**Net-catching hexacopter for site security**

**Who needs it and why**
- Security crews at airports and stadiums must remove small intruding drones without dropping them on people.
- We are a start-up. Trial crews need our first aircraft this season, and we expect to change details between units.
- It is a six-rotor aircraft that takes off by itself, finds the intruder, nets it and carries it away.

**Targets**
- Volume: 12 a year.
- Size: at most 900 mm across the turning propellers and 550 mm tall, to pass doors and fit the crews' van.
- Mass: at most 4.2 kg, loaded and ready to fly.
- Flight: hover about 8 minutes on one charge at 14.8 V, drawing about 600 W.
- Catch: carry 0.3 kg.
- Net: at least 1.5 m across at a distance of 6 m.
- Landing: survive a skidding landing at 3 g.
- Weather: dry, 10 to 45 °C.

**Safety**
- On the ground the net can't be fired, with or without power, until the crew frees it by hand.
- The pilot can stop all rotors by radio.
- A net snagged on something fixed must not hold the aircraft.

**Must carry**
- Our vision computer: a 102 x 102 mm board with holes at 95 x 90 mm.
- Our autopilot, 82 x 50 x 16 mm, and forward camera, 61 x 35 x 20 mm.
- Precise satellite positioning, a compass, and sensors that look down.
- An XT60 battery plug, to suit the crews' packs.

**In the field**
- Crews change a broken leg or arm with hand tools, without soldering.
- They reload with consumables sold over the counter.

**Cost**
- Parts and making: at most 5,000 euros an aircraft. There is no budget for tooling that 12 units can't repay.

**Design reasoning**

## Six rotors inside 900 mm

I start from a mass budget of 3.4 kg. The listed parts add up to about 3.67 kg, 0.9 kg of it the launcher, so I size on the heavier figure.

- Hover: 3.67 x 9.81 / 6 = 6.0 N a rotor.
- With the catch: 3.97 x 9.81 / 6 = 6.5 N a rotor.

On a six-rotor ring the spacing of neighbours equals the ring's radius. Propellers of 300 mm would need a ring over 600 mm across, so more than 900 mm over the tips. I take 240 mm propellers on a 550 mm ring: 790 mm over the tips, with 35 mm between discs.

Each rotor is driven directly, without a reducer. It needs about 0.093 N m in hover and 0.10 N m with the catch; the motor is rated at 0.10 and peaks at 0.15 N m. Two 4 x 9 x 4 ball bearings carry the shaft. Peak thrust of 9.6 N bends the arm's foot by 9.6 x 0.17 = 1.6 N m, less than a landing does.

Six shafts take 440 W. At 80 % efficiency, and with 50 W for electronics, that makes 600 W. Four fifths of a 100 Wh pack last 8 minutes. A second 605 g pack would bring the aircraft to 4.28 kg, over the limit, so there is one.

## Choosing frame, launcher and feet

| Question | Chosen | Rejected, and why |
|---|---|---|
| Frame | Bought kit arms, 59 g each, between two FR4 plates | Own carbon-tube frame: stiffer in twist, but six clamped joints to design and make against the cost aim |
| Launcher's place | Under the frame | On top: the rope of a hanging catch would cross the propellers |
| Energy for the net | Threaded 16 g carbon dioxide cartridge | Springs: loaded from the moment the net goes in. Powder charges: not sold over the counter |
| Feet | Three tubes | Six: they rock on uneven ground and add 47 g of tube |

## Throwing a net beneath the propellers

Four weights pull the net open from barrels splayed by 15°. The half diagonal of a 2 x 2 m net is 1.41 m, so it is fully open after 1.41 / tan 15° = 5.3 m. There are 8 m of line. At the front of the discs the upper weights still pass at least 35 mm below the blades.

I estimate 20 m/s at the muzzles, 18 at 10 °C, and a kick of 1.8 N s. That pushes the aircraft back at 1.8 / 3.67 = 0.5 m/s. A collar hands the kick to the front clamp.

The rope ends under the centre of mass, so a hanging catch doesn't pitch the aircraft. The battery sits 80 mm aft to balance the launcher.

## A valve that a small servo can open

At 50 °C the charge reaches 125 bar. On a plain 8 mm poppet that is 12.5 x 50 = 628 N. With a 12 mm lever it would need 7.5 N m, and the servo peaks at 1.8.

So the valve is a spool that holds the gas between two equal rings, and the gas doesn't push it. Spring and friction take about 90 N, or 1.1 N m, for an instant. After about 2 mm the inner ring leaves its bore and gas on a piston throws the spool open. Holding it there against the spring's 64 N takes up to 64 x 0.012 x cos 25° = 0.7 N m, less the rings' friction. The servo is rated at 0.6, so unless measured friction covers the rest, a stronger one is needed.

A spring plunger stands in a groove of the spool and blocks it mechanically. It must hold the stalled servo: 1.8 / 0.012 = 150 N, or more with a stronger servo. A burst disc opens at 207 bar.

## Standing clear of the launcher

The launcher's axis is 200 mm above the ground and its horn 50.8 mm in radius, which leaves 149 mm. At 3 g each foot takes about 38 N, 14 N of it sideways. In a 10 x 1 mm aluminium tube, 143 mm below its socket, that gives 14 x 143 / 58 = 35 MPa, against a yield strength of about 240.

Every arm gets a printed holder with a lamp; every second one takes a tube.

## Lifting the compass off the currents

The lower plate carries 40 A in hover. Two masts and a bridge raise the compass 213 mm above it, with the antenna and camera alongside. The steel screws close under the compass, in the bridge, the receiver frame and its board, must be changed for non-magnetic ones. The whole stands 475 mm tall.

## Leads

- Battery, XT60 plug, power module and lower plate form the main line. The plug is the hard disconnect.
- Supply leads pass between the feet of each arm to a speed controller tied beneath it.
- Signal leads drop through the upper plate's windows.
- A clip at a corner of the computer keeps the camera's and compass's leads out of the propellers.
- The motors' line has no fuse, since a blown one would drop the aircraft.

## Making twelve a year without moulds

| Pieces | Material and process | What it asks of the shape |
|---|---|---|
| Plates, receiver board | FR4, routed; all but the upper plate are etched too | Flat; the lower plate is also the power distribution |
| Holders, masts, bridge, saddles, caps, trays, guard, radio box and lid, receiver frame, posts | PETG, filament printing | A flat face to print on, layers along the load, melted-in inserts |
| Leg tubes | Aluminium 6061-T6 tube, faced and drilled | Stock diameter |
| Valve body, gas chamber, manifold, barrels, weights, tail tube | Aluminium 6061-T6, turned | Mostly round about one axis |
| Spool; piercer | Stainless steel 303; 420, hardened | Turned from bar |
| Valve spring | Spring steel, coiled and shot-peened | Seats that centre its ends |
| Spool cover, recoil collar | Aluminium 5052-H32, laser-cut | Flat outline; the cover's seat and holes are drilled |
| Horn | Aluminium 5052-H32, spun | One thin wall over a mandrel |
| Net cup | PA12, powder printing | Thin walls without supports |
| Pads, net lid; spool buffer | Foam; polyurethane, laser-cut | Flat |

Moulds for the printed pieces can't be repaid by 12 aircraft, and a print can change between units. Motors, propellers, controllers, servo, cartridge and burst disc are bought.

## Putting it together, gas last

1. Solder the controllers' leads to the bare lower plate. Add the battery tray, saddles, sensors and servo.
2. Fit motors and arms, tie the controllers under them, then close the upper plate.
3. Add masts, electronics and bridge, then holders and legs.
4. Clamp the empty launcher in from below. Fit guard and plunger, which lock the spool.
5. Fit propellers, net and weights, then the battery. Cartridge and tail tube come last.

An arm comes off by six screws, its ties and the motor's and lamp's plugs, and the controller stays soldered to the plate. Under a mast, the mast's screws are the arm's own.

## Against the brief

The model that follows doesn't yet contain the changes asked for above and below. No aircraft goes to a crew until all of them are settled and the tests below are passed.

- **Volume:** met; no piece that we make needs a mould, and the horn needs only a turned mandrel.
- **Size:** met, 790 of 900 mm across and 475 of 550 mm tall.
- **Mass:** met as drawn, about 3.67 of 4.2 kg by parts count, though over my own 3.4 kg budget. All changes must fit into the 0.53 kg left, and the first aircraft must be weighed.
- **Hover, 8 minutes at 600 W:** to be tested; the sum has no reserve, and the changes add mass, so a somewhat larger pack has to be chosen first.
- **0.3 kg catch:** to be tested. It takes the motors' full rated torque, and the changes' mass comes on top, which overloads them. Stronger motors must be chosen, or the maker must allow the overload; the test must also show that the motors don't overheat. Peak thrust is then only 1.5 times the weight, little for an interceptor.
- **Net 1.5 m across at 6 m:** to be tested, above all at 10 °C.
- **10 to 45 °C, dry:** to be tested; the gas parts are sized for 50 °C. They must also be worked out and proof-tested for the burst disc's 207 bar, or it doesn't protect them.
- **3 g skidding landing:** missed until the battery tray is stronger, and the weakest point. The tubes hold, but the kit arm twists and I estimate that a foot swings by 29 mm. The battery tray may reach PETG's limit for lasting load at 21 to 33 N on a leg, less than the landing's short 38 N. The tray must be strengthened until 38 N stays within that limit, at some cost in mass. Stiffer rails also draw more of the load off the lower plate, so tray and plate have to be worked out together, and the landing then tested. The lower plate also flexes in a drop.
- **No firing on the ground:** met without power, since the plunger blocks the spool. With power it is to be tested: the printed guard that carries the plunger must bear the stalled servo's 150 N, or more with a stronger servo.
- **Radio stop:** missed if the autopilot hangs, otherwise to be tested on the bench. The kill switch ends the signals to all six controllers, but only by way of the autopilot. In case that hangs, a switch driven straight by the radio receiver must cut them too; how to keep its own faults from dropping the aircraft has to be worked out.
- **Snagged net:** missed on a steady pull. A nylon loop parts at an estimated 60 N, and a falling catch pulls 37 N. Level with full thrust the aircraft pulls only √(57.6² - 36²) = 45 N, so it needs a jerk to tear free, which is to be tested. Knots vary too. The rear cap needs a latch that frees the rope by radio under full pull; it adds a small servo, and mustn't open by itself with a catch aloft.
- **Equipment and XT60 plug:** met at the sizes asked for, except for precise positioning, which is open: the satellite receiver's chip and its source of corrections have yet to be chosen.
- **Repair without soldering:** met for arms and legs.
- **Reload:** met for the gas, a threaded 16 g cartridge; missed for a lost weight or net lid, which we make ourselves. For the net and its lines it is open until we find a shop article that fits. Each aircraft comes with four spare weights, their rings and a spare lid; once these are used up, the crews must order from us.
- **5,000 euros:** not costed; a priced parts list with makers' quotes must settle it before release. Kit arms, prints and laser-cut sheet serve it.

design.py (build123d, millimetres) builds the pieces and their assembly, and ends with product, the parts list, where each made piece names the folder of its shop programs. Its other words: bodies: what moves as one, the first standing still; joins: how the copies of a body hold; joints: a tree, each at 0 in the pose drawn; after: joints that move first; holds_by: the pair that keeps a setting, or hand, or load; followers: pushed along until they touch; springs: their two ends; cables: drawn only; order: each copy with the way it comes from, and how far; show: about six seconds of the product at work; comes_out: pulls right out; yearly: how many are made in a year; spec: the ratings, loads, sizes and flows of such a product; drives: what moves each axis; tools: tool points with their payload; balances: it walks, flies, swims or balances. Part 1 of 4:

FILE: design.py
"""Net-catching hexacopter: a 550 mm six-arm frame with a sensor arch on top and a gas net launcher below. +x is the nose."""
import functools
import math

from build123d import *


UP = (Align.CENTER, Align.CENTER, Align.MIN)
DOWN = (Align.CENTER, Align.CENTER, Align.MAX)

# Frame
ARM_ANGLES = range(30, 360, 60)  # from the nose, anticlockwise
GAP_ANGLES = range(0, 360, 60)
RED_ARMS = (150, 210)  # the tail
LEG_ARMS = (90, 210, 330)  # every second holder carries a tube
CLOCKWISE_ARMS = (30, 150, 270)  # order of the spin directions
MOTOR_R = 275
ARM_TOP = 268  # motor pads and arm roots above the floor
ROOT_H = 38
PLATE_T = 1.6
LOWER_TOP = ARM_TOP - ROOT_H
BELLY = LOWER_TOP - PLATE_T
DECK = ARM_TOP + PLATE_T

# Holes and inserts
CLEAR = {2.2: 2.5, 2.5: 2.9, 3: 3.4}
PILOT = {2.2: 1.85, 2.9: 2.45}
INSERT_L = 5
INSERT_HOLE_L = 7.5
LEAD_IN = 0.4
GRIP = 0.04  # interference of pressed shafts and of plugs in their sockets
PRINT_PLAY = 0.2  # a side, where a printed socket takes another piece

# Arm of the F450/F550 frame kit: x from the aircraft's axis, z from its top
ROOT_X, ROOT_END_HALF, ROOT_HALF, ROOT_T = 80, 11, 15, 8
ROOT_WINDOW = (89.5, 108, 6)  # from, to, half width
TOP_SCREWS = [(85, -7.5), (85, 7.5), (105, -11), (105, 11)]
FOOT_X, FOOT_L, FOOT_GAP = 104, 10, 12
FOOT_SCREWS = [(FOOT_X, -10), (FOOT_X, 10)]
TRUSS_X, BAY, BAYS, RAIL, RIB = 118, 26, 5, 3, 1.8
WAIST_FROM, WAIST_TO, WAIST_HALF = 160, 205, 12.5
NECK_X, NECK_HALF = 264, 16.5
CROWN, BEAM_UNDER, WEB_UNDER, ARM_EDGE = 2.5, 10.5, 9.5, 1.5
PAD_R, PAD_T, PAD_SEAT, PAD_HOLE, PAD_RIM = 20, 7, 5, 8, 2
FIN_X, FIN_TOP_X, FIN_TIP_X, FIN_DROP, FIN_T, FIN_ARCH, FIN_BAR = 254, 290, 266, 54, 5.5, 24, 3.5
FIN_BOLT = (263, -38)
FIN_RIB_X, FIN_RIB_L, FIN_RIB_HALF, FIN_RIB_DROP = 259, 7, 8, 50  # the fin's thick inner leg

# Motor 2312, 960 rpm/V; face for four M3 screws in a cross of 16 and 19
MOTOR_SCREWS = [(r * math.cos(math.radians(a)), r * math.sin(math.radians(a))) for r, a in ((8, 45), (9.5, 135), (8, 225), (9.5, 315))]
BELL_D, BELL_FROM, BELL_TOP, SEAT_D, SEAT_Z, STUD_D, STUD_TOP = 28, 4.2, 25, 10, 28, 6, 40
BASE_D, BASE_T, SLEEVE_R, SLEEVE_Z = 27, 3.6, 17, 2
STATOR_D, STACK, STACK_Z, TEETH, POLES, TUBE_D, AIR_GAP, RING_T = 23, 12, 7, 12, 14, 11, 0.25, 0.9
SHAFT_D, BEARING_D, BEARING_W, BALL_D, BALL_R = 4, 9, 4, 1.4, 3.25  # bearing 684
BEARING_Z, SHAFT_TOP = (1.5, 15), 26.5

PROP_PITCH, PROP_HUB_D, PROP_HUB_H, PROP_PARKED = 127, 15, 13, 120
BLADE = [(4, 10, 5), (22, 20, 3.2), (42, 26, 2.4), (62, 25, 2), (82, 21.5, 1.7), (102, 16.5, 1.4), (120, 8, 1)]  # radius, chord, thickness

# Speed controller and its ties
ESC_X, ESC_L, ESC_W, ESC_H, BULLET_L, BULLET_PITCH = 182, 54, 22, 9, 13, 6.5
TIE_XS, TIE_W, TIE_T = (168, 198), 2.5, 1
TIE_HEAD = (5, 4.7, 3.6)

# Legs
LEG_R, HOLDER_TOP, HOLDER_L, HOLDER_W, HOLDER_CHAMFER = 262, 251, 108, 22, 5.5
FLARE_L, FLARE_OUT = 37, 15
EYE_W, EYE_L, EYE_Z, EYE_FLOOR = 10, 21, 234.5, 7.5
LEG_D, LEG_WALL, LEG_L, LEG_BOLT_Z, LEG_BOLT_SEAT, LEG_NUT_SEAT = 10, 1, 205, 181, 8.2, 7
LAMP_Z, LAMP_D, LAMP_SUNK, LAMP_BASE_H = 209, 8, 0.6, 3
HOLDER_TIE_Z = 155

# Plates
LOWER_STAR = (78, 111, 14.5)  # from the centre to the gaps' edges, to the tabs' ends, half a tab's end
UPPER_STAR = (72, 110, 15.5)
STAR_FILLET = 16
ARC_SLOTS = [(57, 8, 30), (39, 6, 26)]  # radius, width, angle
FEED_GAP, FEED_R, FEED_HALF = 300, 58, 7  # the battery's pads
ESC_PAD = (81, 6.5)
AUX_PAD = (66, 4)  # computer on the near side, converter on the far side
RING_R, RING_HOLES = 31, 8
RAIL_HOLE, SENSOR_HOLE_X = (64, 17), -56
LAMP_SOCKET_X, LAMP_SOCKET_H = 106, 4.3  # JST GH, between an arm's feet
WINDOW_R, WINDOW_HALF = (44, 59), 19
DECK_SLOT, DECK_SLOT_X, DECK_SLOT_YS = (19, 3.6), 24, (-28, -13, 13, 28)

# Sensor arch: x along the arm that the near mast stands on
MAST_ARMS = (330, 150)
MAST_FROM, MAST_TO, MAST_W, MAST_TOP, MAST_FOOT_T = 89, 97, 30, 433, 3
MAST_X = (MAST_FROM + MAST_TO) / 2
MAST_SLOT = (278, 304)
MAST_BOLT_Z, MAST_BOLT_HALF, MAST_TOP_HALF, SLOT_BOLT_Z = 422, 7, 8, 302
BRIDGE_T, BEAM_FROM, BEAM_H = 6, 20, 21
ANTENNA_X, ANTENNA_W, ANTENNA_BASE_H, ANTENNA_CAP_H, ANTENNA_PLUG = -20, 32, 11, 13, (11, 6)
COMPASS_X, COMPASS_D, COMPASS_H, COMPASS_SEAT = -90, 42, 14, 10
CAMERA, CAMERA_AT = (61, 35, 20), (72, -44.5)
BOX_AT, BOX_W, BOX_L, BOX_POCKET, BOX_DEEP, LID_T, LID_SCREW = (116, -44, 431.5), 35, 37.5, 26, 12, 2, 14
BOX_VENT, BOX_VENT_Z, BOX_DIMPLES = (3, 11), -19, (29, 22)
RADIO, RADIO_PLUG, BOX_NOTCH = (24, 24, 8), (11, 15, 7), 17  # micro-USB plug
AERIAL, AERIAL_AT = (12, 80, 0.4), (7, 362)  # on the near mast's inner face
BOARD_W, BOARD_L, BOARD_Z = 54, 116, 374
BOARD_HOLES = [(x, y) for x in (-23.5, 23.5) for y in (-54, 54)]
CAN, CAN_AT, SMA_AT, SOCKET_AT, HEADER_AT = (38.1, 25.4, 4), (1.5, 32), (-15, 51.5), (0, -53), (-23, -8)
FRAME_W, FRAME_FROM, FRAME_TO, FRAME_H, FRAME_RAIL, FRAME_BACK = 66, -77, 57, 9, 5, 2.4

# Computer, autopilot and supply
COMPUTER_W, COMPUTER_Z = 102, 298
POSTS = [(x, y) for x in (-47.5, 47.5) for y in (-45, 45)]  # NUC board holes, 95 x 90
POST_FOOT, POST_HEAD = 11, 8.5
BLOWER, BLOWER_X, COVER_T = (70, 80, 18.5), -7, 1
BLOWER_SCREWS = [(x, y) for x in (-26, 26) for y in (-34, 34)]
PORT_EDGE, PORT_Z = 53, 292
PORTS = [(270, 14), (270, -12), (0, -14), (90, 14), (90, -12)]  # side, place along it: radio, supply, camera, receiver board, down camera
USB_PLUG = (12, 18, 8)
CAMERA_LEAD_D, COMPASS_LEAD_D = 3.4, 2.4
CLIP_POST, CLIP_REACH, CLIP_W, CLIP_T = POSTS[2], 12, 8, 1  # P-clip on the computer's near front corner
PILOT_CASE, DAMPER, DAMPER_X = (82, 50, 16), (8, 44, 3), 37
SERVO_PLUG, PIN_PITCH, PIN_ROWS, PIN_D = (14, 2.4, 7.6), 2.54, 9, 0.8  # 2.54 mm header
JST_PLUG, JST_YS = (6, 7, 3.5), (-15, -5, 5, 15)
BATTERY, BATTERY_X = (170, 47, 33), -80  # so far aft that it balances the launcher
BATTERY_FLOOR, BATTERY_PLAY, BATTERY_WALL, BATTERY_LIP, BATTERY_RAIL_H, BATTERY_STOP_H = 2, 0.5, 1.6, 2, 8, 22
BUFFER = (40, 16, 3)
STRAP_X, STRAP_W, STRAP_T = -115, 16, 1.2  # behind the plates
XT60, XT60_AT, XT60_PITCH = (16, 8.2, 16), (-86, -60, 183), 7.2
POWER_MODULE, POWER_MODULE_AT = (25, 21, 9), (-10, -47)
CONVERTER, CONVERTER_AT = (36, 18, 8), (0, 45)
RECEIVER, RECEIVER_AT = (18, 30, 9), (0, 56)
ALARM, ALARM_AT = (22, 10, 14), (108, -6)

# Net launcher: x as on the aircraft
GUN_Z, GUN_D, GUN_TAIL = 200, 42, -127
VALVE_FROM, VALVE_TO = -24, 98
GAS_BAR = 125  # the charge at 50 C; it has 57 at 20 C, and the burst disc lets go at 207
COLLAR_D, COLLAR_T = 50, 2
HORN_X = VALVE_TO + COLLAR_T
TAIL_THREAD, TAIL_PITCH, THREAD_L = 40, 1, 12  # M40 x 1
TAIL_END_T, TAIL_VENT = 2, 6
GRIP_RING_XS, GRIP_RING_W, GRIP_RING_DEEP = (42, 53, 64), 2, 0.4
BLOCK_FROM, BLOCK_TO, REAR_BORE, FRONT_BORE = 2, 46, 36, 39  # the valve's solid middle between two sleeves
GAS_PITCH, INLET_THREAD, INLET_L, INLET_FLOOR, OUTLET_THREAD, OUTLET_L, OUTLET_FLOOR = 1, 22, 13, 19.5, 14, 8.5, 36  # M22 x 1 and M14 x 1
RING_CORD, RING_GLAND = 1.5, 1.2  # the valve's two face seals are squeezed by a fifth
CHAMBER_RING, SEAT_RING = 23, 5.5  # their bores
SPOOL_RING, SPOOL_CORD, SPOOL_GLAND, RING_GROOVE_W = 5.1, 1.6, 1.4, 2  # BS 4518 0051-16; the sliding rings are squeezed by an eighth
DOWEL_X, DOWEL_D, DOWEL_L, DOWEL_OUT = 7, 4, 10, 4.5  # clocks the valve in the rear saddle
UNF_D, UNF_PITCH, UNF_CORE = 9.5, 1.06, 8.5  # 3/8-24 UNF, for cartridge and burst disc
BURST_X, BURST_FLOOR, BURST_SEAT, BURST_SPOT, BURST_NOSE, BURST_HOLE = 17.5, 13, 20, 14, 2, 3  # floor and seat from the axis
CARTRIDGE_D, CARTRIDGE_L, CARTRIDGE_X, NECK_L, NECK_TIP = 22, 88, -34, 10, 1.5  # 16 g cartridge
CHAMBER_D, CHAMBER_NOSE, CHAMBER_FLANGE, CHAMBER_FLATS, DOSE_D, DOSE_FROM, BLEED_D = 16, 14, (29, 3), (14, 7), 12, -27, 1.2
CHAMBER_TAIL, SEAT_X, BLEED_X = CARTRIDGE_X - NECK_L, CARTRIDGE_X + RING_GLAND, CARTRIDGE_X - 0.7
PIERCER_HOLE, PIERCER_L, PIERCER_FLANGE, PIERCER_BORE, NEEDLE_D, NEEDLE_L, ORIFICE, ORIFICE_L = 3, 5, 4.8, 1.2, 2, 1.5, 0.5, 3
# Spool: y as on the aircraft, when shut
SPOOL_X, SPOOL_BORE, PISTON_BORE, SPOOL_PLAY, SPOOL_TRAVEL = 28, 8, 12, 0.08, 5.2
STEP_Y, FLAT_Y, INLET_Y, OUTLET_Y, PASSAGE = 1, -16, 7.5, -1.8, 5
PISTON_FROM, PISTON_TO, SPOOL_NOSE_D, SPOOL_LIP_D, SPOOL_CENTRE = FLAT_Y + SPOOL_TRAVEL, -4.6, 10.5, 7.4, 2
SPOOL_RING_YS, WAIST_YS, WAIST_D = (3.6, 17), (5.4, 15), 4.5
SPRING_D, SPRING_WIRE, SPRING_COILS, SPRING_FREE, SPRING_L = 8.6, 1.2, 7.5, 23.5, 19.5
SPRING_POCKET, SPRING_SEAT_D, SPRING_SEAT_DEEP = 8.8, 14, 4  # in the spool and in its cover
SPOOL_BUFFER_D, SPOOL_BUFFER_BORE = 13.6, 9  # lies flush in the cover's seat, round the spring
SPRING_FROM = FLAT_Y - SPRING_SEAT_DEEP
SPRING_TO = SPRING_FROM + SPRING_L
SPOOL_COVER, SPOOL_COVER_SCREW, SPOOL_COVER_VENT, SPOOL_COVER_TAP, FLAT_W = (28, 17, 6), 9.5, 3, 8, 18
HORN_T = 0.8
HORN_INSIDE = [(4, 24), (33, 28.2), (63, 34), (86, 41), (102, 49), (106, 50), (117, 50)]  # from its back, radius
MANIFOLD_D, LAND_D, LAND_L, SPIGOT_HOLE = 45, 28, 2.5, 28.4  # the land centres the horn and the collar
STEM_FROM, STEM_THREAD_L, STEM_CONE, STEM_BORE, STEM_BORE_TO, PORT_D, PORT_L = 38.5, 12, 76, 8, 90, 5, 42
MANIFOLD_WAIST_D, MANIFOLD_WAIST_ZS = 31, (2.5, 7)
SPANNER_R, SPANNER_D, SPANNER_DEEP = 17, 4, 6  # for a pin spanner
SPLAY, APEX_X, BARREL_ANGLES = 15, 70, (45, 135, 225, 315)
BARREL_D, BARREL_BORE, BARREL_PITCH, BARREL_THREAD_L = 12, 9, 1, 11.5  # M12 x 1
BARREL_NOSE, BARREL_PLAY, BARREL_FLATS, DRILL_POINT = (10.7, 3), 0.03, (11, 8), 118
SOCKET_MOUTH, SOCKET_L, SOCKET_THREAD_L, SOCKET_PILOT, MUZZLE = 56, 14, 12.5, 4.5, 143  # along a barrel from the apex
MUZZLE_TAPER, MUZZLE_EDGE_R, MUZZLE_BLEND_R = 15, 0.2, 2  # O-ring lead-in to ISO 3601-2, rounded at the face and into the bore
WEIGHT_D, WEIGHT_L, WEIGHT_HEAD_D, WEIGHT_HEAD_L, WEIGHT_EYE, CENTRE_D = 8.7, 90, 11, 6, 2, 3
ORING_BORE, ORING_CORD, GROOVE_D, GROOVE_W, GROOVE_Z = 6.5, 1.5, 6.5, 2, 4 - WEIGHT_L
CUP_FROM, CUP_FACE, CUP_LIP, CUP_R0, CUP_R1, CUP_WALL, NET_LID_T = 138, 206, 6, 9, 27, 1.5, 4
MUZZLE_HOLE, NET_LID_SQUEEZE = 15.4, 1.2
WEAK_LINK_D = 0.25
SADDLE_W, SADDLE_HALF, CLAMP_HALF, CLAMP_GAP, CAP_WALL, CAP_EAR = 20, 31, 26, 1, 3.5, 8
FRONT_SADDLE_X, FLANGE_T = VALVE_TO - SADDLE_W / 2, 6.5
REAR_SADDLE_X = 0  # under the centre of mass
REAR_BOLT = (RING_R * math.sin(math.pi / RING_HOLES), RING_R * math.cos(math.pi / RING_HOLES))
SHELF_T, SHELF_NEAR, SHELF_TAIL, SERVO_POST, HEAD_ROOM = 3.6, 44, -22, (12, 8.7), 6.6
SERVO_AT = (12.4, 52, 212)  # ears' seat and output axis
SERVO_CASE, SERVO_AXIS, SERVO_UP, SERVO_EARS, SERVO_EAR_T = (40.4, 20, 36.7), 10.1, 10, 54.5, 2.5  # standard servo
SERVO_HOLES = [(SERVO_AXIS - SERVO_CASE[0] / 2 + x, y) for x in (-24.75, 24.75) for y in (-5, 5)]
LEVER_Z, LEVER_T, LEVER_TIP_R, TRIGGER_SWING = 15.6, 3, 3.5, 25
LEVER_L = SERVO_AT[2] - GUN_Z
BUTTON_Y = SERVO_AT[1] - LEVER_TIP_R - 0.1
GUARD_XS, GUARD_YS, GUARD_ZS, GUARD_WALL, GUARD_FLOOR_T = (19.5, 34.5), (21.5, 61), (189, 226), 2, 3
SAFETY_D, SAFETY_PULL, SAFETY_THREAD, SAFETY_THREAD_L, SAFETY_HEX, SAFETY_KNOB = 4, 4, 6, 14, (8, 5), (12, 14)  # indexing plunger M6
SAFETY_Y, SAFETY_NECK, SAFETY_PLAY, SAFETY_BOSS, SAFETY_INSERT_L = 38, 4, 0.2, 14, 8  # its pin stands in a groove of the spool's stem
SAFETY_AT = (SPOOL_X + SAFETY_NECK / 2 + SAFETY_PLAY + SAFETY_PULL + SAFETY_THREAD_L, SAFETY_Y, GUN_Z)  # its shoulder
TRAY_T, SENSOR_Y, RANGER_X, DOWN_CAMERA_X, SENSOR_LUG, LUG_T = 6, 48, -42, -70, 19, 2
RANGER, DOWN_CAMERA = (20, 30, 18), (26, 28, 12)


def half_width(x):
    """Half the arm's width over its truss: a straight waist that widens to the root and to the motor."""
    if x < WAIST_FROM:
        t = (WAIST_FROM - x) / (WAIST_FROM - TRUSS_X)
        return WAIST_HALF + (ROOT_HALF - WAIST_HALF) * t * t * (3 - 2 * t)
    return WAIST_HALF + (NECK_HALF - WAIST_HALF) * (max(x - WAIST_TO, 0) / (NECK_X - WAIST_TO)) ** 2


def rounded_polygon(points, radius, inset=0):
    with BuildSketch() as sketch:
        with BuildLine():
            Polyline(*points, close=True)
        make_face()
        if inset:
            offset(amount=-inset, kind=Kind.INTERSECTION)
        fillet(sketch.vertices(), radius)
    return sketch.sketch


def truss_windows():
    """Triangles between the rails, the spine and the diagonals; the last window takes the motor's leads."""
    nodes = [(x, half_width(x) - RAIL + RIB / 2) for x in range(TRUSS_X, TRUSS_X + BAY * BAYS + 1, BAY)]
    side = [[(TRUSS_X, 0), (TRUSS_X + BAY / 2, 0), nodes[0]]]
    side += [[a, ((a[0] + b[0]) / 2, 0), b] for a, b in zip(nodes, nodes[1:])]
    side += [[(x - BAY / 2, 0), (x + BAY / 2, 0), (x, y)] for x, y in nodes[1:-1]]
    x, y = nodes[-1]
    last = [(x - BAY / 2, 0), (x, -y), (FIN_X, -y + 4), (FIN_X, y - 4), (x, y)]
    return [rounded_polygon(p, 0.9, RIB / 2) for p in [*side, *([(x, -y) for x, y in p[::-1]] for p in side), last]]


def arm_plan():
    with BuildSketch() as plan:
        with BuildLine():
            for s in (1, -1):
                Polyline((ROOT_X, 0), (ROOT_X, s * ROOT_END_HALF), (FOOT_X - FOOT_L, s * ROOT_HALF), (TRUSS_X, s * ROOT_HALF))
                Spline((TRUSS_X, s * ROOT_HALF), (WAIST_FROM, s * WAIST_HALF), tangents=((1, 0), (1, 0)))
                Line((WAIST_FROM, s * WAIST_HALF), (WAIST_TO, s * WAIST_HALF))
                TangentArc((WAIST_TO, s * WAIST_HALF), (NECK_X, s * NECK_HALF), tangent=(1, 0))
            ThreePointArc((NECK_X, NECK_HALF), (MOTOR_R + PAD_R, 0), (NECK_X, -NECK_HALF))
        make_face()
        fillet([v for v in plan.vertices() if abs(v.X - ROOT_X) < 0.01 and abs(v.Y) > 1], 4)
        fillet([v for v in plan.vertices() if min(abs(v.X - x) for x in (FOOT_X - FOOT_L, NECK_X)) < 0.01], 15)
    return plan.sketch


def fin_outline(play=0):
    return [(FIN_X - play, -PAD_SEAT), (FIN_X - play, -FIN_DROP), (FIN_TIP_X + play, -FIN_DROP), (FIN_TOP_X + play, -PAD_SEAT)]


def fin_rib(play=0):
    """Seen along the arm."""
    side = [(FIN_RIB_HALF + play, -PAD_SEAT), (FIN_T / 2 + play, -FIN_RIB_DROP)]
    return [*[(-y, z) for y, z in side], *side[::-1]]


@functools.cache
def make_arm():
    """The frame kit's truss arm, moulded in glass-filled nylon round six brass inserts; its draft is left out"""
    inner, outer, tip = FOOT_X - FOOT_L / 2, FOOT_X + FOOT_L / 2, MOTOR_R + PAD_R + 1
    plan, windows = arm_plan(), truss_windows()
    leg, bar, ledge = FIN_RIB_X + FIN_RIB_L / 2, -FIN_ARCH - FIN_BAR, FIN_BOLT[1] - CLEAR[3] / 2
    arch = rounded_polygon([(leg, 3 - PAD_SEAT), (leg, -FIN_ARCH), (FIN_TIP_X + 10.5, -FIN_ARCH), (FIN_TOP_X - 2.5, 3 - PAD_SEAT)], 2)
    eye = rounded_polygon([(FIN_BOLT[0] - CLEAR[3] / 2, bar), (FIN_BOLT[0] - CLEAR[3] / 2, ledge), (FIN_TIP_X + 2.5, ledge), (FIN_TIP_X + 8.5, bar)], CLEAR[3] / 2)
    vent = rounded_polygon([(MOTOR_R, 7.5), (MOTOR_R + 8, 16.5), (MOTOR_R - 8, 16.5)], 1.8)
    with BuildPart() as arm:
        with BuildSketch(Plane.XZ.offset(-PAD_R - 2)):  # side view: root, feet, haunch, crowned beam, motor pad
            with BuildLine():
                Polyline((inner - 6, -ROOT_T), (ROOT_X - 1, -ROOT_T), (ROOT_X - 1, 0), (TRUSS_X, 0))
                Spline((TRUSS_X, 0), (WAIST_FROM, CROWN), tangents=((1, 0), (1, 0)))
                Line((WAIST_FROM, CROWN), (WAIST_TO, CROWN))
                Spline((WAIST_TO, CROWN), (FIN_X, 0), tangents=((1, 0), (1, 0)))
                Polyline((FIN_X, 0), (tip, 0), (tip, -PAD_T), (NECK_X, -PAD_T))
                Spline((NECK_X, -PAD_T), (FIN_X - 12, -BEAM_UNDER), tangents=((-1, 0), (-1, 0)))
                Line((FIN_X - 12, -BEAM_UNDER), (WAIST_FROM - 10, -BEAM_UNDER))
                Bezier((WAIST_FROM - 10, -BEAM_UNDER), (outer + 20, -BEAM_UNDER), (outer, -ROOT_T - 8), (outer, 8 - ROOT_H))
                Polyline((outer, 8 - ROOT_H), (outer, -ROOT_H), (inner, -ROOT_H), (inner, -ROOT_T - 6))
                TangentArc((inner, -ROOT_T - 6), (inner - 6, -ROOT_T), tangent=(0, 1))
            make_face()
        extrude(amount=2 * PAD_R + 4, dir=(0, -1, 0))
        extrude(Pos(0, 0, 5) * plan, amount=ROOT_H + 10, dir=(0, 0, -1), mode=Mode.INTERSECT)
        fillet([e for e in arm.edges() if e.bounding_box().min.Z > -0.01 and not (e.bounding_box().size.X < 0.01 and ROOT_X + 1 < e.center().X)], ARM_EDGE)
        with BuildSketch(Plane.XY.offset(5)):
            add(windows)
        extrude(amount=-ROOT_H, mode=Mode.SUBTRACT)
        with BuildSketch(Plane.XY.offset(-WEB_UNDER)):  # channel between the rails
            add(plan)
            offset(amount=-RAIL - 0.1)
            with Locations((outer + 5, 0)):
                Rectangle(FIN_X - outer - 5, 2 * PAD_R, align=(Align.MIN, Align.CENTER), mode=Mode.INTERSECT)
        extrude(amount=-ROOT_H, mode=Mode.SUBTRACT)
        with Locations((MOTOR_R, 0, -PAD_SEAT)):  # the screws' seat inside the pad's rim
            Cylinder(PAD_R - PAD_RIM, PAD_T, align=DOWN, mode=Mode.SUBTRACT)
        with BuildSketch(Plane.YZ.offset(ROOT_X)):  # way for the leads between the feet
            with Locations((0, -ROOT_T - 1 - ROOT_H / 2)):
                RectangleRounded(FOOT_GAP, ROOT_H, 4)
        extrude(amount=TRUSS_X + 4 - ROOT_X, mode=Mode.SUBTRACT)
        with BuildSketch():
            with Locations(((ROOT_WINDOW[0] + ROOT_WINDOW[1]) / 2, 0)):
                RectangleRounded(ROOT_WINDOW[1] - ROOT_WINDOW[0], 2 * ROOT_WINDOW[2] - 0.6, 2)
            with Locations((MOTOR_R, 0)):
                Circle(PAD_HOLE / 2)
                with Locations(*MOTOR_SCREWS):
                    Circle(CLEAR[3] / 2)
            with Locations(*TOP_SCREWS):
                Circle(CLEAR[2.5] / 2)
            add(vent)
            add(mirror(vent, Plane.XZ, mode=Mode.PRIVATE))
        extrude(amount=-ROOT_T - 6, mode=Mode.SUBTRACT)
        with BuildSketch(Plane.XZ):  # landing fin, which the leg holder slips over
            Polygon(*fin_outline(), align=None)
            add(arch, mode=Mode.SUBTRACT)
        extrude(amount=FIN_T / 2, both=True)
        chamfer(arm.edges().group_by(Axis.Z)[0], 0.8)
        with BuildSketch(Plane.YZ.offset(FIN_RIB_X)):
            Polygon(*fin_rib(), align=None)
        extrude(amount=FIN_RIB_L / 2, both=True)
        with BuildSketch(Plane.XZ):  # lower window: the holder's bolt lies in its corner
            add(eye)
        extrude(amount=FIN_RIB_HALF, both=True, mode=Mode.SUBTRACT)
        with Locations(*TOP_SCREWS):
            Cylinder(1.75, INSERT_L + 0.5, align=DOWN, mode=Mode.SUBTRACT)
        with Locations(*[(x, y, -ROOT_H) for x, y in FOOT_SCREWS]):
            Cylinder(1.75, INSERT_HOLE_L, align=UP, mode=Mode.SUBTRACT)
    return arm.part


def holder_section(out=0, grow=0):
    """A square with cut corners, drawn out toward the arm's tip."""
    with BuildSketch() as section:
        with Locations((out / 2, 0)):
            Rectangle(HOLDER_W + out, HOLDER_W)
        chamfer(section.vertices(), HOLDER_CHAMFER)
        if grow:
            offset(amount=grow)
    return section.sketch


@functools.cache
def make_lamp_holder():
    """Slips over an arm's fin and carries a lamp; its socket can take a leg tube. Origin: the leg's axis, at the top."""
    square, flared = holder_section(), holder_section(FLARE_OUT)
    fin = Plane((-LEG_R, 0, ARM_TOP - HOLDER_TOP), (1, 0, 0), (0, -1, 0))
    bolt_x, bolt_z = FIN_BOLT[0] - LEG_R, FIN_BOLT[1] + ARM_TOP - HOLDER_TOP
    with BuildPart() as holder:
        loft([flared, Pos(0, 0, -FLARE_L) * square])
        extrude(Pos(0, 0, -FLARE_L) * square, amount=HOLDER_L - FLARE_L, dir=(0, 0, -1))
        chamfer(holder.edges().group_by(Axis.Z)[0], 0.6)
        with BuildSketch(fin):  # socket for the fin
            Polygon(*fin_outline(PRINT_PLAY), align=None)
        extrude(amount=FIN_T / 2 + PRINT_PLAY, both=True, mode=Mode.SUBTRACT)
        with BuildSketch(Plane((FIN_RIB_X - LEG_R, 0, ARM_TOP - HOLDER_TOP), (0, 1, 0), (1, 0, 0))):
            Polygon(*fin_rib(PRINT_PLAY), align=None)
        extrude(amount=FIN_RIB_L / 2 + PRINT_PLAY, both=True, mode=Mode.SUBTRACT)
        for side in (1, -1):  # oval eyes for the bolt's head and nut
            with BuildSketch(Plane.XZ.offset(side * EYE_FLOOR)):
                with Locations((bolt_x, EYE_Z - HOLDER_TOP)):
                    SlotOverall(EYE_L, EYE_W, rotation=90)
            extrude(amount=side * HOLDER_W, mode=Mode.SUBTRACT)
        with BuildSketch(Plane.XZ):
            with Locations((bolt_x, bolt_z)):
                Circle(CLEAR[3] / 2)
            with Locations((bolt_x, EYE_Z - HOLDER_TOP + 6)):
                Circle(3.5)
        extrude(amount=HOLDER_W, both=True, mode=Mode.SUBTRACT)
        with Locations((0, 0, -HOLDER_L)):  # tube socket, depth
            Cylinder(LEG_D / 2 + PRINT_PLAY / 2, LEG_L - HOLDER_TOP + HOLDER_L, align=UP, mode=Mode.SUBTRACT)
            Cone(LEG_D / 2 + 0.8, LEG_D / 2, 0.8, align=UP, mode=Mode.SUBTRACT)
        with BuildSketch(Plane.YZ.offset(HOLDER_W / 2)):
            with Locations((0, LAMP_Z - HOLDER_TOP)):
                Circle(LAMP_D / 2 + PRINT_PLAY)
        extrude(amount=-LAMP_SUNK, mode=Mode.SUBTRACT)
    return holder.part


def make_leg_holder():
    """The same with a cross bolt for the tube."""
    blank = make_lamp_holder()
    with BuildPart() as holder:
        add(blank)
        across = Plane((0, 0, LEG_BOLT_Z - HOLDER_TOP), (1, 0, 0), (0, -1, 0))
        with BuildSketch(across):
            Circle(CLEAR[3] / 2)
        extrude(amount=HOLDER_W, both=True, mode=Mode.SUBTRACT)
        with BuildSketch(across.offset(LEG_NUT_SEAT)):
            RegularPolygon(2.75 + PRINT_PLAY, 6, major_radius=False)
        extrude(amount=HOLDER_W, mode=Mode.SUBTRACT)
        with BuildSketch(across.offset(-LEG_BOLT_SEAT)):
            Circle(3.1)
        extrude(amount=-HOLDER_W, mode=Mode.SUBTRACT)
    return holder.part


def make_leg_tube():
    with BuildPart() as tube:
        with BuildSketch():
            Circle(LEG_D / 2)
            Circle(LEG_D / 2 - LEG_WALL, mode=Mode.SUBTRACT)
        extrude(amount=LEG_L)
        chamfer([e for e in tube.edges().filter_by(GeomType.CIRCLE) if e.radius > LEG_D / 2 - LEG_WALL / 2], LEAD_IN)
        with Locations((0, 0, LEG_BOLT_Z)):
            Cylinder(CLEAR[3] / 2, 2 * LEG_D, rotation=(90, 0, 0), mode=Mode.SUBTRACT)
    return tube.part


def star(gap_r, tab_r, tab_half):
    """Outline of a centre plate: a hexagon with a tapered tab for each arm."""
    with BuildSketch() as outline:
        RegularPolygon(gap_r, 6, major_radius=False, rotation=30)
        with PolarLocations(0, 6, ARM_ANGLES[0]):
            Polygon((60, -tab_half - 8), (tab_r, -tab_half), (tab_r, tab_half), (60, tab_half + 8), align=None)
        fillet([v for v in outline.vertices() if math.hypot(v.X, v.Y) < tab_r], STAR_FILLET)
        fillet([v for v in outline.vertices() if math.hypot(v.X, v.Y) > tab_r], 1.5)
    return outline.sketch


FRONT_BOLTS = [(RAIL_HOLE[0], s * RAIL_HOLE[1]) for s in (1, -1)]
REAR_BOLTS = [(t * REAR_BOLT[0], s * REAR_BOLT[1]) for t in (1, -1) for s in (1, -1)]
SENSOR_BOLTS = [(SENSOR_HOLE_X, s * REAR_BOLT[1]) for s in (1, -1)]
BELLY_BOLTS = [*FRONT_BOLTS, *REAR_BOLTS, *SENSOR_BOLTS]


def make_lower_plate():
    """Power distribution board: plus on top, minus below."""
    outline = star(*LOWER_STAR)
    with BuildPart() as plate:
        with BuildSketch():
            add(outline)
            for radius, width, angle in ARC_SLOTS:
                for gap in (a for a in GAP_ANGLES if a != FEED_GAP):
                    SlotArc(Edge.make_circle(radius, start_angle=-angle / 2, end_angle=angle / 2), width, rotation=gap, mode=Mode.SUBTRACT)
            with PolarLocations(0, 6, ARM_ANGLES[0]), Locations(*FOOT_SCREWS):
                Circle(CLEAR[2.5] / 2, mode=Mode.SUBTRACT)
            with PolarLocations(RING_R, RING_HOLES, 180 / RING_HOLES):
                Circle(CLEAR[3] / 2, mode=Mode.SUBTRACT)
            with Locations(*FRONT_BOLTS, *SENSOR_BOLTS):
                Circle(CLEAR[3] / 2, mode=Mode.SUBTRACT)
        extrude(amount=PLATE_T)
    return plate.part


def make_upper_plate():
    outline = star(*UPPER_STAR)
    window = rounded_polygon([(WINDOW_R[0], -7), (WINDOW_R[1], -WINDOW_HALF), (WINDOW_R[1], WINDOW_HALF), (WINDOW_R[0], 7)], 4)
    with BuildPart() as plate:
        with BuildSketch():
            add(outline)
            with PolarLocations(0, 6):
                add(window, mode=Mode.SUBTRACT)
            with PolarLocations(0, 6, ARM_ANGLES[0]), Locations(*TOP_SCREWS):
                Circle(CLEAR[2.5] / 2, mode=Mode.SUBTRACT)
            with Locations(*POSTS):
                Circle(CLEAR[3] / 2, mode=Mode.SUBTRACT)
            with Locations(*[(s * DECK_SLOT_X, y) for s in (1, -1) for y in DECK_SLOT_YS]):
                RectangleRounded(*DECK_SLOT, 1, mode=Mode.SUBTRACT)
        extrude(amount=PLATE_T)
    return plate.part


BATTERY_TAIL, BATTERY_NOSE = BATTERY_X - BATTERY[0] / 2, BATTERY_X + BATTERY[0] / 2
STOP_X = BATTERY_NOSE + BUFFER[2]


def make_battery_tray():
    """Lies on the lower plate and holds the inserts of all the belly screws. The pack slides in from the tail, up to the buffer, and drops behind the lip."""
    inner, tail, nose = BATTERY[1] / 2 + BATTERY_PLAY, BATTERY_TAIL - BATTERY_PLAY - 2 * BATTERY_WALL, RAIL_HOLE[0]
    outer, boss_r, rise = inner + BATTERY_WALL, REAR_BOLT[1] - inner, BATTERY_STOP_H - BATTERY_RAIL_H
    with BuildPart() as tray:
        with BuildSketch(Plane.XZ):  # side view: low rails that rise toward the stop
            Polygon((tail, 0), (nose, 0), (nose, BATTERY_RAIL_H), (nose - rise, BATTERY_STOP_H), (SHELF_TAIL, BATTERY_STOP_H), (SHELF_TAIL - rise, BATTERY_RAIL_H), (tail + 4, BATTERY_RAIL_H),
                    (tail, BATTERY_FLOOR + BATTERY_LIP), align=None)
        extrude(amount=outer, both=True)
        with BuildSketch(Plane.XZ):  # the pack's bed with its lip, and the open bay before the stop
            Polygon((tail, BATTERY_FLOOR + BATTERY_LIP), (BATTERY_TAIL - BATTERY_PLAY, BATTERY_FLOOR + BATTERY_LIP), (BATTERY_TAIL - BATTERY_PLAY, BATTERY_FLOOR), (STOP_X, BATTERY_FLOOR),
                    (STOP_X, BATTERY_STOP_H), (tail, BATTERY_STOP_H), align=None)
            with Locations((STOP_X + 2 * BATTERY_WALL, 0)):
                Rectangle(nose, BATTERY_STOP_H, align=(Align.MIN, Align.MIN))
        extrude(amount=inner, both=True, mode=Mode.SUBTRACT)
        with BuildSketch():
            with Locations((BATTERY_X, 0)), GridLocations(BATTERY[0] / 4, 0, 4, 1):
                RectangleRounded(BATTERY[0] / 4 - 7, BATTERY[1] - 15, 5)
        extrude(amount=BATTERY_FLOOR, mode=Mode.SUBTRACT)
        with BuildSketch():
            for x, y in BELLY_BOLTS:  # each boss stands on a web from its rail
                root = math.copysign(inner if abs(y) > outer else outer, y)
                with Locations((x, y)):
                    Circle(boss_r)
                with Locations((x, (y + root) / 2)):
                    Rectangle(2 * boss_r, abs(y - root))
        extrude(amount=BATTERY_RAIL_H)
        with Locations(*BELLY_BOLTS):
            Cylinder(2, BATTERY_RAIL_H, align=UP, mode=Mode.SUBTRACT)
    return tray.part


def make_mast():
    """Stands on an arm root under that arm's four screws. The far one is"""
    height, toe = MAST_TOP - DECK, UPPER_STAR[1]
    with BuildPart() as mast:
        with BuildSketch(Plane.XZ) as side:
            Polygon((ROOT_X, 0), (toe, 0), (toe, MAST_FOOT_T), (MAST_TO, MAST_FOOT_T), (MAST_TO, height), (MAST_FROM, height), (MAST_FROM, MAST_FOOT_T), (ROOT_X, MAST_FOOT_T), align=None)
            fillet([v for v in side.vertices() if v.Y == MAST_FOOT_T and v.X == MAST_TO], 4)
            fillet([v for v in side.vertices() if v.Y == MAST_FOOT_T and v.X == MAST_FROM], 1.4)
        extrude(amount=MAST_W / 2, both=True)
        with BuildSketch(Plane.YZ.offset(ROOT_X)):
            with Locations((0, sum(MAST_SLOT) / 2 - DECK)):
                SlotOverall(MAST_SLOT[1] - MAST_SLOT[0], CLEAR[3] + 0.2, rotation=90)
            with Locations(*[(s * MAST_BOLT_HALF, MAST_BOLT_Z - DECK) for s in (1, -1)]):
                Circle(CLEAR[3] / 2)
        extrude(amount=toe - ROOT_X, mode=Mode.SUBTRACT)
        with Locations(*TOP_SCREWS):
            Cylinder(CLEAR[2.5] / 2, MAST_FOOT_T, align=UP, mode=Mode.SUBTRACT)
        with Locations(*[(MAST_X, s * MAST_TOP_HALF, height) for s in (1, -1)]):
            Cylinder(2, INSERT_HOLE_L, align=DOWN, mode=Mode.SUBTRACT)
    return mast.part


def make_bridge():
    """Spans the two masts: a seat for the compass, a pad for the antenna and a deep beam under the camera. The aircraft can be lifted by it."""
    with BuildPart() as bridge:
        with BuildSketch():
            RectangleRounded(2 * MAST_TO, MAST_W, 1)
            with Locations((ANTENNA_X, 0)):
                RectangleRounded(ANTENNA_W + 4, ANTENNA_W + 4, 3)
        extrude(amount=BRIDGE_T)
        with Locations((COMPASS_X, 0)):
            Cylinder(COMPASS_D / 2 - 1, COMPASS_SEAT, align=UP)
        with BuildSketch():
            with Locations(((BEAM_FROM + MAST_TO) / 2, 0)):
                RectangleRounded(MAST_TO - BEAM_FROM, MAST_W, 1)
        extrude(amount=BEAM_H)
        with BuildSketch(Plane.XZ):
            with Locations(((BEAM_FROM + MAST_FROM) / 2, BRIDGE_T + 4.5)), GridLocations(12.5, 0, 5, 1):
                RectangleRounded(10, 6, 1.5)
        extrude(amount=MAST_W, both=True, mode=Mode.SUBTRACT)
        with GridLocations(2 * MAST_X, 2 * MAST_TOP_HALF, 2, 2):
            Cylinder(CLEAR[3] / 2, BRIDGE_T, align=UP, mode=Mode.SUBTRACT)
            with Locations((0, 0, BRIDGE_T)):
                Cylinder(3, BEAM_H, align=UP, mode=Mode.SUBTRACT)
        with Locations((ANTENNA_X + ANTENNA_PLUG[0], ANTENNA_PLUG[1])):
            Cylinder(4, BRIDGE_T, align=UP, mode=Mode.SUBTRACT)
    return bridge.part


def box_face():
    """The radio box's open face, which looks to the nose, in the near mast's coordinates."""
    return Plane(Rot(0, 0, -MAST_ARMS[0]) * Plane(BOX_AT, (0, 1, 0), (1, 0, 0)).location)


def make_radio_box():
    """Origin: the middle of its open face; its back is cut askew to lie against the mast."""
    seat = Plane(box_face().location.inverse() * Plane.YZ.offset(MAST_TO).location)
    with BuildPart() as box:
        with BuildSketch():
            RectangleRounded(BOX_W, BOX_W, 2)
        extrude(amount=-BOX_L)
        split(bisect_by=seat)
        with BuildSketch():  # pocket, and a notch for the USB plug and the aerial's lead
            RectangleRounded(BOX_POCKET, BOX_POCKET, 4)
        extrude(amount=-BOX_DEEP, mode=Mode.SUBTRACT)
        with Locations((0, -BOX_W / 2)):
            Box(BOX_NOTCH, BOX_W / 2, BOX_DEEP, align=DOWN, mode=Mode.SUBTRACT)
        with BuildSketch(Plane((-BOX_W / 2, 0, BOX_VENT_Z), (0, 0, 1), (-1, 0, 0))):  # slot and four small holes in the near side
            SlotOverall(BOX_VENT[1], BOX_VENT[0], rotation=90)
            with GridLocations(*BOX_DIMPLES, 2, 2):
                Circle(1)
        extrude(amount=-1.5, mode=Mode.SUBTRACT)
        with GridLocations(2 * LID_SCREW, 2 * LID_SCREW, 2, 2):
            Cylinder(PILOT[2.2] / 2, 6.5, align=DOWN, mode=Mode.SUBTRACT)
        with BuildSketch(seat):
            with Locations(*[(s * MAST_BOLT_HALF, MAST_BOLT_Z) for s in (1, -1)]):
                Circle(2)
        extrude(amount=INSERT_HOLE_L, mode=Mode.SUBTRACT)
    return box.part


def make_radio_lid():
    with BuildPart() as lid:
        with BuildSketch():
            RectangleRounded(BOX_W, BOX_W, 2)
            with GridLocations(2 * LID_SCREW, 2 * LID_SCREW, 2, 2):
                Circle(CLEAR[2.2] / 2, mode=Mode.SUBTRACT)
        extrude(amount=LID_T)
        chamfer(lid.faces().sort_by(Axis.Z)[-1].outer_wire().edges(), LEAD_IN)
    return lid.part


FRAME_BOLTS = [(-MAST_BOLT_HALF, MAST_BOLT_Z - BOARD_Z), (MAST_BOLT_HALF, MAST_BOLT_Z - BOARD_Z), (0, SLOT_BOLT_Z - BOARD_Z)]


def make_receiver_frame():
    """Holds the satellite receiver's board upright on the far mast. Origin: behind the board's middle."""
    middle, length = (FRAME_FROM + FRAME_TO) / 2, FRAME_TO - FRAME_FROM
    with BuildPart() as frame:
        with BuildSketch():  # open back
            with Locations((0, middle)):
                RectangleRounded(FRAME_W, length, 2)
            with GridLocations(0, 46, 1, 2), Locations((0, -4)):
                RectangleRounded(FRAME_W - 2 * FRAME_RAIL - 6, 38, 4, mode=Mode.SUBTRACT)
        extrude(amount=FRAME_BACK)
        with BuildSketch():
            with Locations(*[(s * (FRAME_W - FRAME_RAIL) / 2, middle) for s in (1, -1)]):
                RectangleRounded(FRAME_RAIL, length, 2)
            with Locations(*BOARD_HOLES):
                Circle(3)
        extrude(amount=FRAME_H)
        with Locations(*FRAME_BOLTS):
            Cylinder(4.5, FRAME_H - 2.5, align=UP)
            Cylinder(2, FRAME_H, align=UP, mode=Mode.SUBTRACT)
        with Locations(*[(x, y, FRAME_H) for x, y in BOARD_HOLES]):
            Cylinder(PILOT[2.2] / 2, 7, align=DOWN, mode=Mode.SUBTRACT)
    return frame.part


def make_receiver_board():
    with BuildPart() as board:
        with BuildSketch():
            RectangleRounded(BOARD_W, BOARD_L, 2)
            with Locations(*BOARD_HOLES):
                Circle(CLEAR[2.2] / 2, mode=Mode.SUBTRACT)
        extrude(amount=PLATE_T)
    return board.part


def make_computer_post():
    height = COMPUTER_Z - DECK
    with BuildPart() as post:
        with BuildSketch():
            RectangleRounded(POST_FOOT, POST_FOOT, 3)
        with BuildSketch(Plane.XY.offset(height)):
            RectangleRounded(POST_HEAD, POST_HEAD, 3)
        loft()
        Cylinder(2, INSERT_HOLE_L, align=UP, mode=Mode.SUBTRACT)
        with Locations((0, 0, height)):
            Cylinder(2, INSERT_HOLE_L, align=DOWN, mode=Mode.SUBTRACT)
    return post.part


def saddle_section():
    """Upper half of a clamp round the launcher, seen along it, about its axis."""
    with BuildSketch() as section:
        with Locations((0, (BELLY - GUN_Z + CLAMP_GAP / 2) / 2)):
            Rectangle(2 * SADDLE_HALF, BELLY - GUN_Z - CLAMP_GAP / 2)
        Circle(GUN_D / 2, mode=Mode.SUBTRACT)
    return section.sketch


def make_front_saddle():
    """Origin: on the launcher's axis, in the clamp's middle."""
    top, bolt_x = BELLY - GUN_Z, RAIL_HOLE[0] - FRONT_SADDLE_X
    section = saddle_section()
    with BuildPart() as saddle:
        extrude(Plane.YZ * section, amount=SADDLE_W / 2, both=True)
        fillet([e for e in saddle.edges().filter_by(Axis.Z) if abs(e.center().Y) > CLAMP_HALF], 2.5)
        with BuildSketch(Plane.XY.offset(top)):  # tongue under the lower plate
            with Locations(((bolt_x - 6) / 2, 0)):
                RectangleRounded(6 - bolt_x, 2 * RAIL_HOLE[1] + 12, 4)
        extrude(amount=-FLANGE_T)
        with Locations(*[(bolt_x, y, top) for _, y in FRONT_BOLTS]):
            Cylinder(CLEAR[3] / 2, FLANGE_T, align=DOWN, mode=Mode.SUBTRACT)
            with Locations((0, 0, -SHELF_T)):
                Cylinder(HEAD_ROOM / 2, FLANGE_T, align=DOWN, mode=Mode.SUBTRACT)
        with Locations(*[(0, s * CLAMP_HALF, CLAMP_GAP / 2) for s in (1, -1)]):
            Cylinder(2, INSERT_HOLE_L + 2, align=UP, mode=Mode.SUBTRACT)
    return saddle.part


SERVO_POSTS = [(SERVO_AT[0] - SERVO_POST[0] / 2, SERVO_AT[1] - x) for x in sorted({x for x, _ in SERVO_HOLES}, reverse=True)]
GUARD_FLOOR = GUARD_ZS[0] + GUARD_FLOOR_T

def make_rear_saddle():
    """The same clamp under a shelf, with a slot for the valve's dowel and a bay for its burst disc. Two posts carry the trigger servo and its guard"""
    top, half, (post_x, near), (_, far) = BELLY - GUN_Z, SADDLE_W / 2, *SERVO_POSTS
    front, end = REAR_BOLT[0] + 5, far + SERVO_POST[1] / 2
    section = saddle_section()
    shelf = rounded_polygon([(SHELF_TAIL, -SHELF_NEAR), (0, -SHELF_NEAR), (front, -SADDLE_HALF - 2), (front, end + 2), (0, end + 2), (-front, SADDLE_HALF + 2), (-front, -SADDLE_HALF)], 2)
    with BuildPart() as saddle:
        extrude(Plane.YZ * section, amount=half, both=True)
        extrude(Pos(0, 0, top) * shelf, amount=SHELF_T, dir=(0, 0, -1))
        with Locations(*[(x, y, top) for x, y in SERVO_POSTS]):
            Box(*SERVO_POST, BELLY - GUARD_FLOOR, align=DOWN)
        with Locations((post_x, (near + far) / 2, top)):  # lintel over the servo
            Box(SERVO_POST[0], far - near, top - LEVER_L - SERVO_CASE[1] / 2 - 0.4, align=DOWN)
        with Locations((post_x - SERVO_POST[0] / 4, SADDLE_HALF + 1, top)):  # web from the clamp to the near post
            Box(SERVO_POST[0] / 2, 4, top - CLAMP_GAP / 2, align=DOWN)
        with Locations(*[(x, y, top) for x, y in REAR_BOLTS]):
            Cylinder(CLEAR[3] / 2, SHELF_T, align=DOWN, mode=Mode.SUBTRACT)
            with Locations((0, 0, -SHELF_T)):
                Cylinder(HEAD_ROOM / 2, top, align=DOWN, mode=Mode.SUBTRACT)
        with BuildSketch():
            with Locations((BURST_X, 0)):
                Circle(BURST_SPOT / 2 + PRINT_PLAY)
            with Locations((DOWEL_X + DOWEL_D / 2, 0)):
                SlotOverall(2.5 * DOWEL_D, DOWEL_D + PRINT_PLAY)
        extrude(amount=top, mode=Mode.SUBTRACT)
        with Locations(*[(0, s * CLAMP_HALF, CLAMP_GAP / 2) for s in (1, -1)]):
            Cylinder(2, INSERT_HOLE_L + 2, align=UP, mode=Mode.SUBTRACT)
        with Locations(*[(x, y, GUARD_FLOOR - GUN_Z) for x, y in SERVO_POSTS]):
            Cylinder(2, INSERT_HOLE_L, align=UP, mode=Mode.SUBTRACT)
        with BuildSketch(Plane.YZ.offset(SERVO_AT[0])):
            with Locations(*[(SERVO_AT[1] - x, LEVER_L - y) for x, y in SERVO_HOLES]):
                Circle(PILOT[2.9] / 2)
        extrude(amount=-SERVO_POST[0], mode=Mode.SUBTRACT)
    return saddle.part


def make_trigger_guard():
    """Shuts the lever and the spool's button in, up to the lower plate, and carries the safety plunger; its cradle bears on the valve. In the aircraft's coordinates"""
    (rear, front), (inner, outer), (bottom, top), (post_x, near), (_, far) = GUARD_XS, GUARD_YS, GUARD_ZS, *SERVO_POSTS
    back, post_y = post_x - SERVO_POST[0] / 2, SERVO_POST[1] / 2
    under_servo, before_servo = SERVO_AT[2] - SERVO_CASE[1] / 2 - 0.5, SERVO_AT[0] + SERVO_UP + 0.5
    with BuildPart() as guard:
        with BuildSketch(Plane.XY.offset(bottom)):
            Polygon((back, near - post_y), (rear, near - post_y), (rear, inner), (front, inner), (front, outer), (SERVO_AT[0], far + post_y), (back, far + post_y), align=None)
            with Locations(*SERVO_POSTS):
                Circle(CLEAR[3] / 2, mode=Mode.SUBTRACT)
        extrude(amount=GUARD_FLOOR_T)
        with BuildSketch(Plane.XY.offset(bottom)):  # front and outer wall
            Polygon((front, inner), (front, outer), (before_servo, outer), (before_servo, outer - GUARD_WALL), (front - GUARD_WALL, outer - GUARD_WALL), (front - GUARD_WALL, inner), align=None)
        extrude(amount=top - bottom)
        with BuildSketch(Plane.XY.offset(bottom)):  # rear wall, which runs on as a rib to the far post
            side = [(rear, inner), (rear, outer), (SERVO_AT[0] + 2 * PRINT_PLAY, far)]
            Polygon(*[(x + GUARD_WALL, y) for x, y in side], *side[::-1], align=None)
        extrude(amount=under_servo - bottom)
        with BuildSketch(Plane.YZ.offset(front)):
            with Locations((SAFETY_Y, bottom)):
                Rectangle(SAFETY_BOSS, GUN_Z - bottom, align=(Align.CENTER, Align.MIN))
            with Locations((SAFETY_Y, GUN_Z)):
                Circle(SAFETY_BOSS / 2)
        extrude(amount=SAFETY_AT[0] - front)
        with BuildSketch(Plane.YZ.offset(front - GUARD_WALL)):
            Polygon((inner - 2, bottom), (SAFETY_Y, bottom), (SAFETY_Y, GUN_Z), (inner - 2, GUN_Z), align=None)
            with Locations((0, GUN_Z)):
                Circle(GUN_D / 2, mode=Mode.SUBTRACT)
        extrude(amount=SAFETY_INSERT_L)
        with Locations(Pos(SAFETY_AT) * Rot(0, 90, 0)):
            Cylinder(SAFETY_THREAD / 2 + PRINT_PLAY / 2, SAFETY_THREAD_L + SAFETY_PULL, align=DOWN, mode=Mode.SUBTRACT)
            Cylinder(SAFETY_THREAD / 2 + 0.5, SAFETY_INSERT_L + 1, align=DOWN, mode=Mode.SUBTRACT)
    return guard.part


ROPE_EYE_Z = -GUN_D / 2 - CAP_WALL - 2.5


def make_saddle_cap():
    """Lower half of a clamp; the rear one's eye anchors the net's rope"""
    with BuildPart() as cap:
        with BuildSketch(Plane.YZ):
            Circle(GUN_D / 2 + CAP_WALL)
            Rectangle(2 * SADDLE_HALF, 2 * CAP_EAR + CLAMP_GAP)
            with Locations((0, ROPE_EYE_Z)):
                Circle(5)
                Circle(2, mode=Mode.SUBTRACT)
            Circle(GUN_D / 2, mode=Mode.SUBTRACT)
            with Locations((0, GUN_D / 2 - CLAMP_GAP / 2)):
                Rectangle(3 * SADDLE_HALF, GUN_D, mode=Mode.SUBTRACT)
        extrude(amount=SADDLE_W / 2, both=True)
        with GridLocations(0, 2 * CLAMP_HALF, 1, 2):
            Cylinder(CLEAR[3] / 2, GUN_D, align=DOWN, mode=Mode.SUBTRACT)
            with Locations((0, 0, -CAP_EAR - CLAMP_GAP / 2)):
                Cylinder(3, GUN_D, align=DOWN, mode=Mode.SUBTRACT)
    return cap.part


SENSOR_SCREWS = [(x, SENSOR_Y + s * SENSOR_LUG) for x in (RANGER_X, DOWN_CAMERA_X) for s in (1, -1)]


def make_sensor_tray():
    """Carries the rangefinder and the down camera under the far side of the lower plate"""
    x, y = SENSOR_BOLTS[0]
    near, far = SENSOR_Y - SENSOR_LUG - 5, SENSOR_Y + SENSOR_LUG + 5
    outline = rounded_polygon([(x - 6, -y - 6), (x + 6, -y - 6), (x + 6, 8), (RANGER_X + 9, near), (RANGER_X + 9, far), (DOWN_CAMERA_X - 9, far), (DOWN_CAMERA_X - 9, near), (x - 6, 8)], 3)
    with BuildPart() as tray:
        with BuildSketch():
            add(outline)
            with Locations(*SENSOR_BOLTS):
                Circle(CLEAR[3] / 2, mode=Mode.SUBTRACT)
            with Locations(*SENSOR_SCREWS):
                Circle(PILOT[2.2] / 2, mode=Mode.SUBTRACT)
            with Locations(((RANGER_X + DOWN_CAMERA_X) / 2, SENSOR_Y)):
                RectangleRounded(30, 24, 5, mode=Mode.SUBTRACT)
        extrude(amount=-TRAY_T)
        with Locations(*[(x, y, -SHELF_T) for x, y in SENSOR_BOLTS]):
            Cylinder(HEAD_ROOM / 2, TRAY_T, align=DOWN, mode=Mode.SUBTRACT)
    return tray.part


# The launcher's round pieces are built about z, which becomes the aircraft's x.
ACROSS = Pos(0, 0, SPOOL_X) * Rot(-90, 0, 0)  # the spool's axis
ON_TOP = Rot(0, -90, 0)  # z up from the launcher's axis, x along it
RELIEF_W, RELIEF_DEEP = 2, 0.7  # behind a thread of 1 mm pitch


def make_valve_body():
    """The gas chamber screws into its rear port and the manifold into its front one."""
    r, back, thread = GUN_D / 2, VALVE_FROM - THREAD_L, TAIL_THREAD / 2
    seal, inlet, outlet = CHAMBER_RING / 2 + RING_CORD, INLET_THREAD / 2, OUTLET_THREAD / 2
    with BuildPart() as body:
        with BuildSketch(Plane.XZ):
            Polygon((REAR_BORE / 2, back), (thread - 0.7, back), (thread, back + 0.7), (thread, VALVE_FROM - RELIEF_W), (thread - RELIEF_DEEP, VALVE_FROM - RELIEF_W), (thread - RELIEF_DEEP, VALVE_FROM),
                    (r - 0.3, VALVE_FROM), (r, VALVE_FROM + 0.3), (r, VALVE_TO - 0.3), (r - 0.3, VALVE_TO), (FRONT_BORE / 2, VALVE_TO), (FRONT_BORE / 2, BLOCK_TO), (0, BLOCK_TO), (0, BLOCK_FROM), (REAR_BORE / 2, BLOCK_FROM), align=None)
            with Locations(*[(r, x) for x in GRIP_RING_XS]):
                Rectangle(2 * GRIP_RING_DEEP, GRIP_RING_W, mode=Mode.SUBTRACT)
        revolve(axis=Axis.Z)
        with Locations((0, 0, BLOCK_FROM)):  # rear port, with the seat of its face seal
            Cylinder(seal, RING_GLAND, align=UP, mode=Mode.SUBTRACT)
            Cylinder(inlet, INLET_L, align=UP, mode=Mode.SUBTRACT)
            Cylinder(inlet - GAS_PITCH / 2, INLET_FLOOR - BLOCK_FROM, align=UP, mode=Mode.SUBTRACT)
        with Locations((0, 0, BLOCK_TO)):  # front port
            Cylinder(outlet, OUTLET_L, align=DOWN, mode=Mode.SUBTRACT)
            Cylinder(outlet - GAS_PITCH / 2, BLOCK_TO - OUTLET_FLOOR, align=DOWN, mode=Mode.SUBTRACT)
        with Locations((0, INLET_Y, SPOOL_X)):
            Cylinder(PASSAGE / 2, SPOOL_X - INLET_FLOOR, align=DOWN, mode=Mode.SUBTRACT)
        with Locations((0, OUTLET_Y, SPOOL_X)):
            Cylinder(PASSAGE / 2, OUTLET_FLOOR - SPOOL_X, align=UP, mode=Mode.SUBTRACT)
        with Locations(ACROSS):
            Cylinder(SPOOL_BORE / 2, GUN_D, mode=Mode.SUBTRACT)
            with Locations((0, 0, STEP_Y)):
                Cylinder(PISTON_BORE / 2, GUN_D, align=DOWN, mode=Mode.SUBTRACT)
                Cone(SPOOL_BORE / 2 + LEAD_IN, SPOOL_BORE / 2, LEAD_IN * math.sqrt(3), align=UP, mode=Mode.SUBTRACT)
            with Locations((0, 0, FLAT_Y)):
                Box(GUN_D, FLAT_W, GUN_D, align=DOWN, mode=Mode.SUBTRACT)
                Cone(PISTON_BORE / 2 + LEAD_IN, PISTON_BORE / 2, LEAD_IN * math.sqrt(3), align=UP, mode=Mode.SUBTRACT)
                with GridLocations(2 * SPOOL_COVER_SCREW, 0, 2, 1):
                    Cylinder(1.5, SPOOL_COVER_TAP, align=UP, mode=Mode.SUBTRACT)
                    Cylinder(1.25, SPOOL_COVER_TAP + 1.5, align=UP, mode=Mode.SUBTRACT)
        with Locations(ON_TOP * Pos(BURST_X, 0)):  # the burst disc's port opens into the gas chamber
            Cylinder(BURST_HOLE / 2, r, align=UP, mode=Mode.SUBTRACT)
            for d, floor in ((UNF_CORE, BURST_FLOOR), (UNF_D, BURST_FLOOR + BURST_NOSE), (BURST_SPOT, BURST_SEAT)):
                with Locations((0, 0, floor)):
                    Cylinder(d / 2, r, align=UP, mode=Mode.SUBTRACT)
        with Locations(ON_TOP * Pos(DOWEL_X, 0, r)):
            Cylinder(DOWEL_D / 2, DOWEL_L - DOWEL_OUT + 0.5, align=DOWN, mode=Mode.SUBTRACT)
    return body.part


def spool_grooves():
    """Middle, width and diameter of each groove in the spool."""
    return [*[(y, RING_GROOVE_W, SPOOL_BORE - 2 * SPOOL_GLAND) for y in SPOOL_RING_YS],
            (sum(WAIST_YS) / 2, WAIST_YS[1] - WAIST_YS[0], WAIST_D), (SAFETY_Y, SAFETY_D + 2 * SAFETY_PLAY, SAFETY_NECK)]
